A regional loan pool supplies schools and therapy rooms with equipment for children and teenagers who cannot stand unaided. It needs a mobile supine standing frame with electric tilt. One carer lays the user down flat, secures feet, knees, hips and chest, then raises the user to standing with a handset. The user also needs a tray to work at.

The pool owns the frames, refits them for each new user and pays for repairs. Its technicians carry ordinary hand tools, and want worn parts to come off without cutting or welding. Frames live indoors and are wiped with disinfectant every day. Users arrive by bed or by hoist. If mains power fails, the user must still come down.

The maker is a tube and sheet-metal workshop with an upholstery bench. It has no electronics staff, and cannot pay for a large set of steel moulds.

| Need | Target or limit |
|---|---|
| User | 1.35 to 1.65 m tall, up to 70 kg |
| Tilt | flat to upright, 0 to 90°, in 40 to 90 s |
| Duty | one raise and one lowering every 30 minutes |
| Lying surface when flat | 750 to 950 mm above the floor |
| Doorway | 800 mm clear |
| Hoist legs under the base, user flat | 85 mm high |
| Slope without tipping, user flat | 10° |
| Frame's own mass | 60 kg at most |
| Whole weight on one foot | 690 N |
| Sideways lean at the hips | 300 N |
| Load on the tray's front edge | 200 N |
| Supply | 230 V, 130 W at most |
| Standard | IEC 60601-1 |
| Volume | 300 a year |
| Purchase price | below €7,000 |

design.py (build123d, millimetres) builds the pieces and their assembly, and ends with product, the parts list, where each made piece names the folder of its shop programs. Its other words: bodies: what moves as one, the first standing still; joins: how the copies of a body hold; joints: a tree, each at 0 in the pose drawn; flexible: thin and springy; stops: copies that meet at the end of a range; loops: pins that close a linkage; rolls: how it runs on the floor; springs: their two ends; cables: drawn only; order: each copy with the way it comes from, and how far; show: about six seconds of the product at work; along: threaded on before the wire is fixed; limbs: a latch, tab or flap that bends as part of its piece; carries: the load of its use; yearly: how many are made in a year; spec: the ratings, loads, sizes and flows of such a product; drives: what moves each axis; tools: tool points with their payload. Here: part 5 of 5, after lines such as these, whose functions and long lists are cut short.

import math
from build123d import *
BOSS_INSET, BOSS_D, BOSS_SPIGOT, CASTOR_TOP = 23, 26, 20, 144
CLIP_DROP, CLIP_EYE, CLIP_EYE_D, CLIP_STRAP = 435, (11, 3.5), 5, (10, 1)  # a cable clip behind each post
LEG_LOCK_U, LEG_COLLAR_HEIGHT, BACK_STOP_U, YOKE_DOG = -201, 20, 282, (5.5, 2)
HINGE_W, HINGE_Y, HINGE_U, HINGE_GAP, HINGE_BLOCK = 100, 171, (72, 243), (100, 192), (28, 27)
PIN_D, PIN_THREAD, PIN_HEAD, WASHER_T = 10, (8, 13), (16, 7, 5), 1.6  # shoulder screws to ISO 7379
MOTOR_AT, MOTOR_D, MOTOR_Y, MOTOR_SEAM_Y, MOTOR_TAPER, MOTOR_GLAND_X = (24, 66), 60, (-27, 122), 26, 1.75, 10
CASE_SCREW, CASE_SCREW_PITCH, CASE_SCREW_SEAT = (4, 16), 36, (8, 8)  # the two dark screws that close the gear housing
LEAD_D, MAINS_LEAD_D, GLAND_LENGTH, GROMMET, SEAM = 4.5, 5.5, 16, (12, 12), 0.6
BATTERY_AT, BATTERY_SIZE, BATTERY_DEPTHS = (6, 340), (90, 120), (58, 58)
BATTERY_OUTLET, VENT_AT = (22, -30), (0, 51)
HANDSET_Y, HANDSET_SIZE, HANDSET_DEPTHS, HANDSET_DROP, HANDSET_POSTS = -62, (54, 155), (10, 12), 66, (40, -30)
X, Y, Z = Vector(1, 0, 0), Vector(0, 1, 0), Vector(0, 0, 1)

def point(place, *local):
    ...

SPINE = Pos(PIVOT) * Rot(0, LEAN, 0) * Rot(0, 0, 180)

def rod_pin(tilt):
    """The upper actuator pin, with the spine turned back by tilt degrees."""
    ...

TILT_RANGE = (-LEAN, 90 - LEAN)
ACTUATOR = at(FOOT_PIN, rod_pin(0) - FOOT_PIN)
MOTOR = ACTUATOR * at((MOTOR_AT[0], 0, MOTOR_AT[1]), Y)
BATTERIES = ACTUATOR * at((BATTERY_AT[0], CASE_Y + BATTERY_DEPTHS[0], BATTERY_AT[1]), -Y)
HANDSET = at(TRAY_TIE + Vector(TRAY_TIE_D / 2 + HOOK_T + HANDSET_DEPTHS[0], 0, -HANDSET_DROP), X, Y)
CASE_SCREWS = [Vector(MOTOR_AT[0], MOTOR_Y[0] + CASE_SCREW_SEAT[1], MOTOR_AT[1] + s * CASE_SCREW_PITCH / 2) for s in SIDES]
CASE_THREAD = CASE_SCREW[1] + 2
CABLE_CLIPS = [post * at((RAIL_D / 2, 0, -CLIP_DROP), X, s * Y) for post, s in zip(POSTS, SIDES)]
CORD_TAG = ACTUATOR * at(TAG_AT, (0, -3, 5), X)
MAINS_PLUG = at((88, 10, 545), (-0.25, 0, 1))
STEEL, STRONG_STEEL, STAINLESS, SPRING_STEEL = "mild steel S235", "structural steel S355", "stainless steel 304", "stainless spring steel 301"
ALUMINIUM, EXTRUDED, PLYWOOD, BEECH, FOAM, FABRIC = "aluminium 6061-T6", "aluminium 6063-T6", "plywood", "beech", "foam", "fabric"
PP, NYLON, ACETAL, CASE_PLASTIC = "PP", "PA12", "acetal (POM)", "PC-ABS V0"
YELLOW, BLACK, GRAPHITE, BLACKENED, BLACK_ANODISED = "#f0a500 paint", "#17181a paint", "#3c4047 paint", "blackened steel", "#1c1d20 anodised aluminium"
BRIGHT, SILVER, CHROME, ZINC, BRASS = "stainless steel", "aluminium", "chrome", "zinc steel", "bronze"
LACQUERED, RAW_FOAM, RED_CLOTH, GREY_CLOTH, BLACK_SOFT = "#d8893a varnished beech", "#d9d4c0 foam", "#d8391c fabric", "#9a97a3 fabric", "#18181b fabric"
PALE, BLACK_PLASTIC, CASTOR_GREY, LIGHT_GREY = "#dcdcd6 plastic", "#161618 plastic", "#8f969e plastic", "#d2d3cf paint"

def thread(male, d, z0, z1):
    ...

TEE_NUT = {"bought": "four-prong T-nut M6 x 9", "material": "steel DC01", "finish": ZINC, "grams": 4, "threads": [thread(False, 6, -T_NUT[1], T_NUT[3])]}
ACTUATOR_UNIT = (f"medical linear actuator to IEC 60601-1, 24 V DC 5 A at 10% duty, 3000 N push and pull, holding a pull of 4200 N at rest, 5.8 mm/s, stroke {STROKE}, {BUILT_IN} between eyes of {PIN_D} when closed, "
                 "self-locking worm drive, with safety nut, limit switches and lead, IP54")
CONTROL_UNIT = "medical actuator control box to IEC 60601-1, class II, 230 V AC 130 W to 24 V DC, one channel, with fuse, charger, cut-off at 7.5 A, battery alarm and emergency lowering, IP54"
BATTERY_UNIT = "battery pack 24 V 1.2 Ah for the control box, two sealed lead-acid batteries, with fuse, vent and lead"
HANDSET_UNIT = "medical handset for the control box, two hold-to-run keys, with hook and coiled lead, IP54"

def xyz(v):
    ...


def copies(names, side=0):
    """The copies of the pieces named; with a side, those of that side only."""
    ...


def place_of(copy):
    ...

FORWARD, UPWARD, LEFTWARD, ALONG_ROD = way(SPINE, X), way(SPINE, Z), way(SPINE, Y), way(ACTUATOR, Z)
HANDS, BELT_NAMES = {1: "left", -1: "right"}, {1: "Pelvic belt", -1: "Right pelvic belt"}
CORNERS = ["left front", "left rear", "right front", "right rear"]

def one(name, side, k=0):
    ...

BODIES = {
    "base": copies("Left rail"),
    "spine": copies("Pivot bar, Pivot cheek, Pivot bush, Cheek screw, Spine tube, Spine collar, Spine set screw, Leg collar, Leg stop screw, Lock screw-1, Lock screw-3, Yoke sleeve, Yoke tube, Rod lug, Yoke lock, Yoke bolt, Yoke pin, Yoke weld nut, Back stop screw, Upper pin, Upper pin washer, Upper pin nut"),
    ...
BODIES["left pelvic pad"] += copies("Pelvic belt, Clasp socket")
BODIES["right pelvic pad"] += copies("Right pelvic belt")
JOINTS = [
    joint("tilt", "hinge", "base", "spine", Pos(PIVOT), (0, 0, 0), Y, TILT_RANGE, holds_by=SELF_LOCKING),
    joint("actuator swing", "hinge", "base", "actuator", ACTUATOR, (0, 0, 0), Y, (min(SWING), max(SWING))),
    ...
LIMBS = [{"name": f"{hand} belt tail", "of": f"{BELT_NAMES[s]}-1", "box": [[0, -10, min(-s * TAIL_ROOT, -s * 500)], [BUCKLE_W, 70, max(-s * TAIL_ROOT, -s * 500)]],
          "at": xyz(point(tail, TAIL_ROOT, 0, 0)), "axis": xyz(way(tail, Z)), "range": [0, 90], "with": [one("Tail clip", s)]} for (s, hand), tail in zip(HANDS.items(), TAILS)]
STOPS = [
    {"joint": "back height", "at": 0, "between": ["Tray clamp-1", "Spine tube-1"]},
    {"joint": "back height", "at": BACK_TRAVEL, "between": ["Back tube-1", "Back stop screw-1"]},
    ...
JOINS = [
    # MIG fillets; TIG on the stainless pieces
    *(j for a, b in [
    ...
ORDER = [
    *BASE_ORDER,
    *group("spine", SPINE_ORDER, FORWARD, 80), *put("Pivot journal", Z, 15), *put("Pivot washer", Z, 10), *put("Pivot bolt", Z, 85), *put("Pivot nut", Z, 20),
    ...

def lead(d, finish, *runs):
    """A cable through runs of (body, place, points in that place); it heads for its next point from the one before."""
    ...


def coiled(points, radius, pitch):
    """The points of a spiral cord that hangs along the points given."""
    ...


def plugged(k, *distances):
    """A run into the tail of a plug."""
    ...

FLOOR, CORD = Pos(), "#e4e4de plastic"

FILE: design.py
# Supply rails
#   Mains, 230 V 0.6 A: plug, coiled cord, socket 3 of the control box, which holds fuse, transformer and charger (class II, so there is no earth).
#   24 V DC, 5 A rated, 7.5 A peak: from the control box's own supply, or from the battery pack through its fuse, its lead and socket 4.
#   Each plug is moulded on its lead, and coded to fit its own socket only; all four are drawn alike
# Loads and inputs
#   Actuator: the control box's reversing output, socket 2, coiled motor lead. Its two limit switches are built in, and break the motor's current.
#   Handset: two hold-to-run keys, through the coiled handset lead and socket 1. Letting go cuts the drive; there is no stop button.
#   Overload: the control box cuts off above 7.5 A (4500 N).
#   Faults: without mains the batteries lower the user, with flat batteries the mains does, and with a dead handset the sunk key in the control box.
CABLES = [
    lead(MAINS_LEAD_D, CORD, ("base", MAINS_PLUG, [(0, 0, 56), (0, 0, 76)]), ("base", FLOOR, [(58, 0, 690)]), ("back", SPINE, [(-14, 16, 72)]),
         ("back", SPINE, coiled([(-4, 24, 100), (8, 30, 205), (22, 32, 300), (20, 30, 336), (-2, 24, 347), (-30, 12, 332), (-75, -20, 244), (-122, -45, 152)], 8.5, 9)),
         ("back", SPINE, [(-125, -48, 120)]), ("actuator", ACTUATOR, [(-4, 48, 560), (30, 38, 480), (62, 50, 423)]),
         ("actuator", CORD_TAG, [(0, 0, z) for z in (24, 16, 0, -16, -24)]), ("actuator", ACTUATOR, [(68, 155, 258), (44, 192, 203)]), plugged(2, 26, 0)),
    lead(LEAD_D, CORD, ("back", HANDSET, [*((0, -HANDSET_SIZE[1] / 2 - GROMMET[1] - y, 0) for y in (0, 6)), (0, -HANDSET_SIZE[1] / 2 - 45, -3)]),
         ("back", FLOOR, coiled([(70, 62, 780), (73, 62, 740), (75, 61, 705)], 7, 8)), ("base", FLOOR, coiled([(75, 61, 697), (66, 52, 640), (48, 25, 616), (46, -20, 616), (64, -42, 590), (70, -46, 545), (86, -50, 497)], 7, 8)),
         ("base", FLOOR, [(92, -53, 460), (116, -88, 408), (156, -122, 345)]), ("base", CABLE_CLIPS[0], [(CLIP_EYE[0], y, CLIP_EYE[1]) for y in (24, 8, -8, -20)]), ("base", FLOOR, [(206, -104, 232), (198, -62, 218)]),
         ("actuator", ACTUATOR, [(-48, -38, 75), (-52, -36, 140), (0, -36, 178), (50, -22, 192), (85, 28, 188), (103, 72, 158), (100, 80, 120), (86, 52, 106), (68, 0, 120), (52, -30, 153)]), plugged(0, 18, 0)),
    lead(LEAD_D, CORD, ("actuator", MOTOR, [(MOTOR_GLAND_X, 0, MOTOR_Y[1] + GLAND_LENGTH + z) for z in (0, 4)] + [(20, 4, MOTOR_Y[1] + GLAND_LENGTH + 20)]),
         ("actuator", ACTUATOR, [(46, 156, 34), (42, 122, -22), (42, 94, -48)]), ("actuator", ACTUATOR, coiled([(47, 78, -42), (60, 70, 2), (72, 66, 48)], 7, 8)), ("actuator", ACTUATOR, [(72, 100, 78), (64, 160, 116), (46, 188, 142)]), plugged(1, 20, 0)),
    lead(LEAD_D, CORD, ("actuator", BATTERIES, [(*BATTERY_OUTLET, -BATTERY_DEPTHS[1] - GLAND_LENGTH - z) for z in (0, 4)]), ("actuator", ACTUATOR, [(29, 180, 288), (28, 190, 208)]), plugged(3, 20, 0)),
]

product = {
    "name": "Supine standing frame with electric tilt",
    "yearly": 300,
    "pieces": {
        "Left rail": {"folder": "left_rail", "material": STEEL, "finish": YELLOW},
        "Right rail": {"folder": "right_rail", "material": STEEL, "finish": YELLOW},
        "Middle tube": {"folder": "middle_tube", "material": STEEL, "finish": YELLOW},
        "Front cross tube": {"folder": "front_cross_tube", "material": STEEL, "finish": YELLOW},
        "Rear cross tube": {"folder": "rear_cross_tube", "material": STEEL, "finish": YELLOW},
        "Keel tube": {"folder": "keel_tube", "material": STEEL, "finish": YELLOW},
        "Left brace": {"folder": "left_brace", "material": STEEL, "finish": YELLOW},
        "Right brace": {"folder": "right_brace", "material": STEEL, "finish": YELLOW},
        "Post": {"folder": "post", "material": STEEL, "finish": YELLOW},
        "Post cap": {"folder": "post_cap", "material": STEEL, "finish": YELLOW},
        "Pivot sleeve": {"folder": "pivot_sleeve", "material": STEEL, "finish": YELLOW},
        "Tie sleeve": {"folder": "tie_sleeve", "material": STEEL, "finish": YELLOW},
        "Castor boss": {"folder": "castor_boss", "material": STEEL, "finish": YELLOW},
        "Tube plug": {"bought": "ribbed tube plug 38 x 3", "material": "TPE", "finish": BLACK_PLASTIC, "grams": 6},
        "Post tie": {"folder": "post_tie", "material": ALUMINIUM, "finish": YELLOW},
        "Tie bolt": {"bought": "ISO7380 M8x60", "finish": BLACKENED},
        "Cable clip": {"bought": "P-clip for a lead of 5", "material": "PA6", "finish": PALE, "grams": 0.5},
        "Cable clip screw": {"bought": "ISO7380 M4x8", "finish": ZINC},
        "Actuator saddle": {"folder": "actuator_saddle", "material": STEEL, "finish": YELLOW},
        "Actuator lug": {"folder": "actuator_lug", "material": STEEL, "finish": YELLOW},
        "Saddle bolt": {"bought": "ISO7380 M8x40", "finish": BLACKENED},
        "Saddle nut": {"bought": "ISO7040 M8"},
        "Castor stem": {"bought": "braked swivel castor 125 x 32 with M12 stem, 100 kg", "material": "mild steel S235", "finish": CASTOR_GREY, "grams": 170, "threads": [thread(True, 12, CASTOR_TOP, CASTOR_TOP + 24)]},
        "Castor fork": {"bought": "braked swivel castor 125 x 32 with M12 stem, 100 kg", "material": "PA6-GF30", "finish": CASTOR_GREY, "grams": 310},
        "Castor wheel": {"bought": "braked swivel castor 125 x 32 with M12 stem, 100 kg", "material": "PP", "finish": "#59616b plastic", "grams": 150},
        "Castor tyre": {"bought": "braked swivel castor 125 x 32 with M12 stem, 100 kg", "material": "TPE", "finish": "#a9adb2 plastic", "grams": 140},
        "Pivot journal": {"folder": "pivot_journal", "material": STAINLESS, "finish": BRIGHT},
        "Pivot washer": {"bought": "ISO7089 M10", "finish": BLACKENED},
        "Pivot bolt": {"bought": "ISO7380 M10x80", "finish": BLACKENED},

        "Pivot nut": {"bought": "ISO7040 M10"},
        "Pivot bar": {"folder": "pivot_bar", "material": ALUMINIUM, "finish": SILVER},
        "Pivot cheek": {"folder": "pivot_cheek", "material": ALUMINIUM, "finish": SILVER},
        "Pivot bush": {"bought": "flanged bush 14 x 18 x 10", "material": "sintered bronze", "finish": BRASS, "grams": 6},
        "Cheek screw": {"bought": "ISO10642 M8x25", "finish": ZINC},
        "Spine tube": {"folder": "spine_tube", "material": STAINLESS, "finish": BRIGHT},
        "Spine collar": {"folder": "spine_collar", "material": STAINLESS, "finish": BRIGHT},
        "Spine set screw": {"bought": "ISO4026 M8x12", "finish": BLACKENED},
        "Board clamp": {"folder": "board_clamp", "material": ALUMINIUM, "finish": SILVER},
        "Thigh set screw": {"bought": "ISO4026 M8x8", "finish": BLACKENED},
        "Pelvic clamp": {"folder": "pelvic_clamp", "material": ALUMINIUM, "finish": SILVER},
        "Pelvic set screw": {"bought": "ISO4026 M8x8", "finish": BLACKENED},
        "Leg collar": {"folder": "leg_collar", "material": ALUMINIUM, "finish": BLACK_ANODISED},
        "Lock screw": {"bought": "ISO4026 M8x12", "finish": BLACKENED},
        "Yoke sleeve": {"folder": "yoke_sleeve", "material": STEEL, "finish": BLACK},
        "Yoke tube": {"folder": "yoke_tube", "material": STEEL, "finish": BLACK},
        "Rod lug": {"folder": "rod_lug", "material": STEEL, "finish": BLACK},
        "Yoke lock": {"folder": "yoke_lock", "material": STEEL, "finish": BLACK},
        "Yoke bolt": {"bought": "ISO4017 M8x20"},
        "Yoke pin": {"bought": "set screw with half dog point ISO 4028 M8 x 16, with thread locker", "material": "alloy steel 42CrMo4", "finish": BLACKENED, "grams": 4.5, "threads": [thread(True, 8, 0, YOKE_DOG[1] - 16)]},
        "Yoke weld nut": {"bought": "weld nut DIN 929 M6", "material": "mild steel S235", "finish": BLACK, "grams": 3, "threads": [thread(False, 6, 0, 5)]},
        "Back stop screw": {"bought": "ISO4762 M6x16", "finish": BLACKENED},
        "Thigh board": {"folder": "thigh_board", "material": PLYWOOD, "finish": LACQUERED},
        "Thigh foam": {"folder": "thigh_foam", "material": FOAM, "finish": RAW_FOAM},
        "Thigh band": {"folder": "thigh_band", "material": FABRIC, "finish": GREY_CLOTH},
        "Thigh face": {"folder": "thigh_face", "material": FABRIC, "finish": RED_CLOTH},
        "Thigh screw": {"bought": "ISO4762 M6x25", "finish": BLACKENED},
        "Thigh nut plate": {"folder": "thigh_nut_plate", "material": STEEL, "finish": BLACK},
        "Pelvic plate": {"folder": "pelvic_plate", "material": STEEL, "finish": BLACK},
        "Pelvic web": {"folder": "pelvic_web", "material": STEEL, "finish": BLACK},
        "Pelvic rail": {"folder": "pelvic_rail", "material": STRONG_STEEL, "finish": BLACK},
        "Rail plug": {"bought": "ribbed tube plug 18 x 2.5", "material": "TPE", "finish": BLACK_PLASTIC, "grams": 1.5},
        "Rail stop pin": {"bought": "slotted spring pin ISO 8752 5 x 24", "material": "spring steel", "finish": BLACKENED, "grams": 2.4},
        "Rail knob": {"bought": "star knob M6 x 16", "material": "PA6-GF30", "finish": BLACK_PLASTIC, "grams": 18, "threads": [thread(True, 6, 0, -16)]},
        "Pelvic guide": {"folder": "pelvic_guide", "material": STEEL, "finish": BLACK},
        "Pelvic weld nut": {"bought": "weld nut DIN 929 M6", "material": "mild steel S235", "finish": BLACK, "grams": 3, "threads": [thread(False, 6, 0, 5)]},
        "Pelvic knob": {"bought": "flat knurled screw DIN 653 M6 x 12", "material": "mild steel S235", "finish": BLACKENED, "grams": 20, "threads": [thread(True, 6, 0, -12)]},
        "Pelvic slide": {"folder": "pelvic_slide", "material": STEEL, "finish": BLACK},
        "Hinge flange": {"folder": "hinge_flange", "material": STRONG_STEEL, "finish": BLACK},
        "Pelvic board": {"folder": "pelvic_board", "material": PLYWOOD, "finish": LACQUERED},
        "Pelvic foam": {"folder": "pelvic_foam", "material": FOAM, "finish": RAW_FOAM},
        "Pelvic band": {"folder": "pelvic_band", "material": FABRIC, "finish": GREY_CLOTH},
        "Pelvic face": {"folder": "pelvic_face", "material": FABRIC, "finish": RED_CLOTH},
        "Pelvic strap": {"folder": "pelvic_strap", "material": FABRIC, "finish": BLACK_SOFT},
        "Pelvic screw": {"bought": "ISO7380 M6x16", "finish": BLACKENED},
        "Pelvic T-nut": {**TEE_NUT},
        "Hinge fork": {"folder": "hinge_fork", "material": ALUMINIUM, "finish": SILVER},
        "Hinge screw": {"bought": "ISO10642 M6x35", "finish": BLACKENED},
        "Hinge leg screw": {"bought": "ISO10642 M6x45", "finish": BLACKENED},
        "Hinge pin": {"bought": "parallel pin ISO 8734 8 x 120, hardened", "material": "bearing steel 100Cr6", "finish": BRIGHT, "grams": 47},
        "Catch pin": {"bought": "grooved pin ISO 8745 6 x 20, grooved on the half that is pressed in", "material": "steel C45", "finish": BRIGHT, "grams": 4.4},
        "Catch spring": {"folder": "catch_spring", "material": STAINLESS, "finish": BRIGHT},
        "Hinge barrel": {"folder": "hinge_barrel", "material": STEEL, "finish": BLACK},
        "Swing cam": {"folder": "swing_cam", "material": STEEL, "finish": BLACK},
        "Pelvic arm": {"folder": "pelvic_arm", "material": STRONG_STEEL, "finish": BLACK},
        "Pelvic pad core": {"folder": "pelvic_pad_core", "material": PLYWOOD, "finish": LACQUERED},
        "Pelvic pad cover": {"folder": "pelvic_pad_cover", "material": FABRIC, "finish": GREY_CLOTH},
        "Pelvic pad foam": {"folder": "pelvic_pad_foam", "material": FOAM, "finish": RAW_FOAM},
        "Pelvic pad face": {"folder": "pelvic_pad_face", "material": FABRIC, "finish": RED_CLOTH},
        "Pelvic pad screw": {"bought": "TAPPING 4.2x19", "finish": BLACKENED},
        "Pelvic belt": {"folder": "pelvic_belt", "material": FABRIC, "finish": BLACK_SOFT, "flexible": True},
        "Right pelvic belt": {"folder": "right_pelvic_belt", "material": FABRIC, "finish": BLACK_SOFT, "flexible": True},
        "Belt pad": {"folder": "belt_pad", "material": FOAM, "finish": BLACK_SOFT},
        "Tail clip": {"bought": "end clip for webbing 38", "material": ACETAL, "finish": BLACK_PLASTIC, "grams": 4},
        "Belt buckle": {"bought": "screw-on cam buckle clip for webbing 38, 2.5 kN", "material": "zinc", "finish": BLACK, "grams": 60},
        "Buckle screw": {"bought": "ISO10642 M5x10", "finish": BLACKENED},
        "Clasp socket": {"bought": "side release buckle 38, 1.5 kN", "material": ACETAL, "finish": BLACK_PLASTIC, "grams": 14},
        "Clasp tongue": {"bought": "side release buckle 38, 1.5 kN", "material": ACETAL, "finish": BLACK_PLASTIC, "grams": 11},
        "Knee clamp": {"folder": "knee_clamp", "material": ALUMINIUM, "finish": SILVER},
        "Knee clamp screw": {"bought": "ISO4026 M8x8", "finish": BLACKENED},
        "Knee pinch screw": {"bought": "ISO4762 M8x30", "finish": BLACKENED},
        "Knee arm": {"folder": "knee_arm", "material": STEEL, "finish": BLACK},
        "Knee stop pin": {"bought": "slotted spring pin ISO 8752 6 x 20", "material": "spring steel", "finish": BLACKENED, "grams": 2.9},
        "Knee sleeve": {"folder": "knee_sleeve", "material": STEEL, "finish": BLACK},
        "Knee weld nut": {"bought": "weld nut DIN 929 M6", "material": "mild steel S235", "finish": BLACK, "grams": 3, "threads": [thread(False, 6, 0, 5)]},
        "Knee sleeve lever": {"bought": "adjustable clamp lever M6 x 12", "material": "zinc", "finish": BLACK_PLASTIC, "grams": 36, "threads": [thread(True, 6, 0, -12)]},
        "Knee rod": {"folder": "knee_rod", "material": STEEL, "finish": CHROME},
        "Knee block": {"folder": "knee_block", "material": ALUMINIUM, "finish": BLACK_ANODISED},
        "Knee block lever": {"bought": "adjustable clamp lever M6 x 20", "material": "zinc", "finish": BLACK_PLASTIC, "grams": 38, "threads": [thread(True, 6, 0, -20)]},
        "Stub set screw": {"bought": "ISO4026 M6x12", "finish": BLACKENED},
        "Knee stub": {"folder": "knee_stub", "material": STEEL, "finish": BLACK},
        "Knee shell": {"folder": "knee_shell", "material": STEEL, "finish": BLACK},
        "Knee pad": {"folder": "knee_pad", "material": FOAM, "finish": BLACK_SOFT},
        "Knee strap": {"folder": "knee_strap", "material": FABRIC, "finish": BLACK_SOFT},
        "Knee hook tape": {"bought": "self-adhesive hook tape, 70 wide, 105 long", "material": FABRIC, "finish": BLACK_SOFT, "grams": 4},
        "Knee strap plate": {"folder": "strap_plate", "material": STEEL, "finish": BLACK},
        "Knee strap screw": {"bought": "ISO7380 M4x8", "finish": BLACKENED},
        "Back tube": {"folder": "back_tube", "material": STAINLESS, "finish": BRIGHT},
        "Tray clamp": {"folder": "tray_clamp", "material": ALUMINIUM, "finish": BLACK_ANODISED},
        "Tray tie": {"folder": "tray_tie", "material": STEEL, "finish": BLACK},
        "Chest block": {"folder": "chest_block", "material": ALUMINIUM, "finish": BLACK_ANODISED},
        "Chest guide pin": {"bought": "slotted spring pin ISO 8752 4 x 12", "material": "spring steel", "finish": BLACKENED, "grams": 0.8},
        "Top clamp": {"folder": "top_clamp", "material": ALUMINIUM, "finish": SILVER},
        "Tray set screw": {"bought": "ISO4026 M8x8", "finish": BLACKENED},
        "Back set screw": {"bought": "ISO4026 M6x6", "finish": BLACKENED},
        "Back board": {"folder": "back_board", "material": PLYWOOD, "finish": LACQUERED},
        "Back foam": {"folder": "back_foam", "material": FOAM, "finish": RAW_FOAM},
        "Back band": {"folder": "back_band", "material": FABRIC, "finish": GREY_CLOTH},
        "Back face": {"folder": "back_face", "material": FABRIC, "finish": RED_CLOTH},
        "Back screw": {"bought": "ISO4762 M6x25", "finish": BLACKENED},
        "Back T-nut": {**TEE_NUT},
        "Wing stay": {"folder": "wing_stay", "material": STEEL, "finish": BLACK},
        "Shoulder stay": {"folder": "shoulder_stay", "material": STEEL, "finish": BLACK},
        "Harness plate": {"folder": "harness_plate", "material": STEEL, "finish": BLACK},
        "Stay screw": {"bought": "WOOD 4x14"},
        "Harness screw": {"bought": "ISO7380 M6x16", "finish": BLACKENED},
        "Harness strap": {"folder": "harness_strap", "material": FABRIC, "finish": BLACK_SOFT},
        "Harness clamp": {"folder": "strap_plate", "material": STEEL, "finish": BLACK},
        "Harness clamp screw": {"bought": "ISO7380 M4x8", "finish": BLACKENED},
        "Harness buckle": {"bought": "ladder lock buckle 25", "material": ACETAL, "finish": BLACK_PLASTIC, "grams": 6},
        "Chest bracket": {"folder": "chest_bracket", "material": STRONG_STEEL, "finish": GRAPHITE},
        "Chest rivet": {"bought": "RIVET 3x6"},
        "Chest knob": {"bought": "star knob M6 x 16", "material": "PA6-GF30", "finish": BLACK_PLASTIC, "grams": 18, "threads": [thread(True, 6, 0, -16)]},
        "Chest pad core": {"folder": "chest_pad_core", "material": PLYWOOD, "finish": LACQUERED},
        "Chest pad cover": {"folder": "chest_pad_cover", "material": FABRIC, "finish": GREY_CLOTH},
        "Chest pad foam": {"folder": "chest_pad_foam", "material": FOAM, "finish": RAW_FOAM},
        "Chest pad face": {"folder": "chest_pad_face", "material": FABRIC, "finish": RED_CLOTH},
        "Chest pad screw": {"bought": "TAPPING 4.2x19"},
        "Head holder": {"folder": "head_holder", "material": ALUMINIUM, "finish": BLACK_ANODISED},
        "Head wing screw": {"bought": "wing screw M6 x 16", "material": "PA6-GF30", "finish": BLACK_PLASTIC, "grams": 14, "threads": [thread(True, 6, 0, -16)]},
        "Head stem": {"folder": "head_stem", "material": STEEL, "finish": BLACK},
        "Head lug": {"folder": "head_lug", "material": STEEL, "finish": BLACK},
        "Head tab": {"folder": "head_tab", "material": STEEL, "finish": BLACK},
        "Neck screw": {"bought": "ISO4762 M6x12", "finish": BLACKENED},
        "Head sleeve": {"folder": "head_sleeve", "material": STEEL, "finish": BLACK},
        "Head weld nut": {"bought": "weld nut DIN 929 M6", "material": "mild steel S235", "finish": BLACK, "grams": 3, "threads": [thread(False, 6, 0, 5)]},
        "Head lever": {"bought": "adjustable clamp lever M6 x 12", "material": "zinc", "finish": BLACK_PLASTIC, "grams": 36, "threads": [thread(True, 6, 0, -12)]},
        "Head bar": {"folder": "head_bar", "material": STEEL, "finish": BLACK},
        "Head shell": {"folder": "head_shell", "material": STEEL, "finish": BLACK},
        "Head pad": {"folder": "head_pad", "material": FOAM, "finish": BLACK_SOFT},
        "Tray plate": {"folder": "tray_plate", "material": STEEL, "finish": BLACK},
        "Tray pivot screw": {"bought": "low-head shoulder screw 8 x 4, M6", "material": "alloy steel 42CrMo4", "finish": BLACKENED, "grams": 6, "threads": [thread(True, 6, -4, -13)]},
        "Tray stop pin": {"bought": "slotted spring pin ISO 8752 6 x 16", "material": "spring steel", "finish": BLACKENED, "grams": 2.3},
        "Tray thumb screw": {"bought": "knurled thumb screw M6 x 16", "material": "stainless steel 303", "finish": BRIGHT, "grams": 42, "threads": [thread(True, 6, 0, -16)]},
        "Tray sleeve": {"folder": "tray_sleeve", "material": STEEL, "finish": BLACK},
        "Tray weld nut": {"bought": "weld nut DIN 929 M6", "material": "mild steel S235", "finish": BLACK, "grams": 3, "threads": [thread(False, 6, 0, 5)]},
        "Tray wing screw": {"bought": "wing screw M6 x 16", "material": "PA6-GF30", "finish": BLACK_PLASTIC, "grams": 14, "threads": [thread(True, 6, 0, -16)]},
        "Left tray arm": {"folder": "left_tray_arm", "material": STRONG_STEEL, "finish": BLACK},
        "Right tray arm": {"folder": "right_tray_arm", "material": STRONG_STEEL, "finish": BLACK},
        "Tray catch": {"bought": "knurled press-in spring plunger 7 x 12 with a pin of 6", "material": "stainless steel 303", "finish": BRIGHT, "grams": 3},
        "Tray seat": {"folder": "tray_seat", "material": ALUMINIUM, "finish": BLACK_ANODISED},
        "Tray lever": {"bought": "adjustable clamp lever M6 x 16", "material": "zinc", "finish": BLACK_PLASTIC, "grams": 37, "threads": [thread(True, 6, 0, -16)]},
        "Tray board": {"folder": "tray_board", "material": PLYWOOD, "finish": LACQUERED},
        "Tray screw": {"bought": "ISO10642 M5x20"},
        "Side rim": {"folder": "side_rim", "material": BEECH, "finish": LACQUERED},
        "Front rim": {"folder": "front_rim", "material": BEECH, "finish": LACQUERED},
        "Leg tube": {"folder": "leg_tube", "material": STAINLESS, "finish": BRIGHT},
        "Leg stop screw": {"bought": "ISO7380 M8x16", "finish": BLACKENED},
        "Leg plug": {"bought": "ribbed tube plug 30 x 4", "material": "TPE", "finish": BLACK_PLASTIC, "grams": 4},
        "Calf sleeve": {"folder": "calf_sleeve", "material": STAINLESS, "finish": BRIGHT},
        "Calf clamp": {"folder": "calf_clamp", "material": ALUMINIUM, "finish": SILVER},
        "Leg tie": {"folder": "leg_tie", "material": STAINLESS, "finish": BRIGHT},
        "Tie set screw": {"bought": "ISO4026 M6x8", "finish": BLACKENED},
        "Stay hub": {"folder": "stay_hub", "material": STEEL, "finish": ZINC},
        "Leg stay": {"folder": "leg_stay", "material": STEEL, "finish": ZINC},
        "Stay knob": {"bought": "star knob M6 x 16", "material": "PA6-GF30", "finish": BLACK_PLASTIC, "grams": 18, "threads": [thread(True, 6, 0, -16)]},
        "Calf board": {"folder": "calf_board", "material": PLYWOOD, "finish": LACQUERED},
        "Calf foam": {"folder": "calf_foam", "material": FOAM, "finish": RAW_FOAM},
        "Calf band": {"folder": "calf_band", "material": FABRIC, "finish": GREY_CLOTH},
        "Calf face": {"folder": "calf_face", "material": FABRIC, "finish": RED_CLOTH},
        "Calf screw": {"bought": "ISO4762 M6x25", "finish": BLACKENED},
        "Calf T-nut": {**TEE_NUT},
        "Foot sleeve": {"folder": "foot_sleeve", "material": STRONG_STEEL, "finish": CHROME},
        "Foot lock": {"folder": "foot_lock", "material": STEEL, "finish": CHROME},
        "Foot lock bolt": {"bought": "ISO4017 M6x16"},
        "Foot index bolt": {"bought": "ISO4017 M6x20"},
        "Foot arm": {"folder": "foot_arm", "material": STRONG_STEEL, "finish": CHROME},
        "Foot slider": {"folder": "foot_slider", "material": STEEL, "finish": BLACK},
        "Weld nut": {"bought": "weld nut DIN 929 M6", "material": "mild steel S235", "finish": BLACK, "grams": 3, "threads": [thread(False, 6, 0, 5)]},
        "Foot wing screw": {"bought": "wing screw M6 x 16", "material": "PA6-GF30", "finish": BLACK_PLASTIC, "grams": 14, "threads": [thread(True, 6, 0, -16)]},
        "Foot lug": {"folder": "foot_lug", "material": STEEL, "finish": BLACK},
        "Foot bracket": {"folder": "foot_bracket", "material": STEEL, "finish": BLACK},
        "Sole plate": {"folder": "sole_plate", "material": STEEL, "finish": BLACK},
        "Ankle washer": {"bought": "ISO7089 M8", "finish": BLACKENED},
        "Ankle screw": {"bought": "ISO4762 M8x25", "finish": BLACKENED},
        "Ankle nut": {"bought": "ISO7040 M8"},
        "Foot plate": {"folder": "foot_plate", "material": PLYWOOD, "finish": LACQUERED},
        "Heel cup": {"folder": "heel_cup", "material": PP, "finish": BLACK_PLASTIC},
        "Foot screw": {"bought": "ISO10642 M5x25", "finish": BLACKENED},
        "Foot strap": {"folder": "foot_strap", "material": FABRIC, "finish": BLACK_SOFT},
        "Buckle strap": {"folder": "buckle_strap", "material": FABRIC, "finish": BLACK_SOFT},
        "Strap plate": {"folder": "strap_plate", "material": STEEL, "finish": BLACK},
        "Strap screw": {"bought": "ISO7380 M4x8", "finish": BLACKENED},
        "Strap buckle": {"bought": "cam buckle clip for webbing 25", "material": ACETAL, "finish": BLACK_PLASTIC, "grams": 14},
        "Lower pin": {"bought": "shoulder screw ISO 7379 10 x 20, M8", "material": "alloy steel 42CrMo4", "finish": BLACKENED, "grams": 26, "threads": [thread(True, PIN_THREAD[0], -20, -20 - PIN_THREAD[1])]},
        "Lower pin washer": {"bought": "ISO7089 M8"},
        "Lower pin nut": {"bought": "ISO7040 M8"},
        "Upper pin": {"bought": "shoulder screw ISO 7379 10 x 25, M8", "material": "alloy steel 42CrMo4", "finish": BLACKENED, "grams": 29, "threads": [thread(True, PIN_THREAD[0], -25, -25 - PIN_THREAD[1])]},
        "Upper pin washer": {"bought": "ISO7089 M8"},
        "Upper pin nut": {"bought": "ISO7040 M8"},
        "Actuator case": {"bought": ACTUATOR_UNIT, "material": "PA6-GF30", "finish": PALE, "grams": 1185, "threads": [{**thread(False, CASE_SCREW[0], 0, 0), "from": xyz(seat), "to": xyz(seat + Y * CASE_THREAD)} for seat in CASE_SCREWS]},
        "Actuator fork": {"bought": ACTUATOR_UNIT, "material": ALUMINIUM, "finish": SILVER, "grams": 65},
        "Actuator tube": {"bought": ACTUATOR_UNIT, "material": EXTRUDED, "finish": SILVER, "grams": 1100},
        "Actuator cap": {"bought": ACTUATOR_UNIT, "material": "PA6", "finish": PALE, "grams": 16},
        "Actuator screw": {"bought": ACTUATOR_UNIT, "material": STEEL, "finish": BLACKENED, "grams": 2.5, "threads": [thread(True, CASE_SCREW[0], 0, -CASE_SCREW[1])]},
        "Actuator rod": {"bought": ACTUATOR_UNIT, "material": STAINLESS, "finish": BRIGHT, "grams": 630},
        "Box clip": {"folder": "box_clip", "material": NYLON, "finish": PALE},
        "Clip screw": {"bought": "ISO7380 M4x10"},
        "Box carrier": {"folder": "box_carrier", "material": STEEL, "finish": LIGHT_GREY},
        "Control box": {"bought": CONTROL_UNIT, "material": CASE_PLASTIC, "finish": PALE, "grams": 950},
        "Control washer": {"bought": "ISO7089 M5"},
        "Control bolt": {"bought": "ISO4762 M5x110"},
        "Plug": {"bought": "keyed cable plug, IP66, 250 V 10 A", "material": "PVC", "finish": PALE, "grams": 9},
        "Battery pack": {"bought": BATTERY_UNIT, "material": CASE_PLASTIC, "finish": PALE, "grams": 1400},
        "Battery bolt": {"bought": "ISO4762 M5x120"},
        "Handset": {"bought": HANDSET_UNIT, "material": CASE_PLASTIC, "finish": PALE, "grams": 90},
        "Handset key": {"bought": HANDSET_UNIT, "material": "silicone", "finish": BLACK_SOFT, "grams": 1},
        "Handset hook": {"bought": HANDSET_UNIT, "material": SPRING_STEEL, "finish": BRIGHT, "grams": 7},
        "Mains plug": {"bought": "moulded mains plug CEE 7/17, 250 V", "material": "PVC", "finish": PALE, "grams": 45},
        "Cord tag": {"bought": "wrap-round flag label for a lead of 5.5", "material": "PVC", "finish": PALE, "grams": 0.7},
    },
    "bodies": BODIES,
    "joins": JOINS,
    "joints": JOINTS,
    "limbs": LIMBS,
    "stops": STOPS,
    "loops": [{"between": ["rod", "spine"], "at": xyz(rod_pin(0)), "axis": [0, 1, 0]}],
    "drives": [{"joint": "stroke", "by": copies("Actuator tube, Actuator rod"), "rated": 3000, "peak": 4500, "speed": 5.8, "brake": False}],
    "tools": [{"on": "Pelvic board-1", "at": xyz(point(SPINE, 250, 0, 300)), "payload_kg": 70}],  # the user's centre of mass
    "springs": [{"copy": one("Catch spring", s), "from": [f"{hand} pelvic pad", xyz(place_of(one("Catch spring", s)).position)], "to": [f"{hand} pelvic slide", xyz(point(SPINE, HINGE_W, s * HINGE_Y, HINGE_GAP[1]))]} for s, hand in HANDS.items()],
    "rolls": {"along": [1, 0, 0], "wheels": [[f"{corner} wheel", f"Castor tyre-{k + 1}"] for k, corner in enumerate(CORNERS)]},
    "cables": CABLES,
    "order": ORDER,
    "carries": [{"on": copies("Foot plate"), "newtons": 690}],
    "show": [
        {"move": {"roll": -200}, "seconds": 1},
        {"move": {"tilt": TILT_RANGE[1]}, "seconds": 2.5},
        {"move": {"tilt": TILT_RANGE[0]}, "seconds": 2.5},
        {"move": {"tilt": 0}, "seconds": 0.6},
    ],
    "spec": {"size": [None, 700, None], "grams": 60000, "volts": 230, "watts": 130,
             # the user's whole weight on one foot, and a hard lean against one pelvic pad
             "loads": [{"on": "Foot plate-1", "newtons": 690, "way": xyz(-UPWARD)}, {"on": "Pelvic pad core-1", "newtons": 300, "way": xyz(LEFTWARD)}]},
}
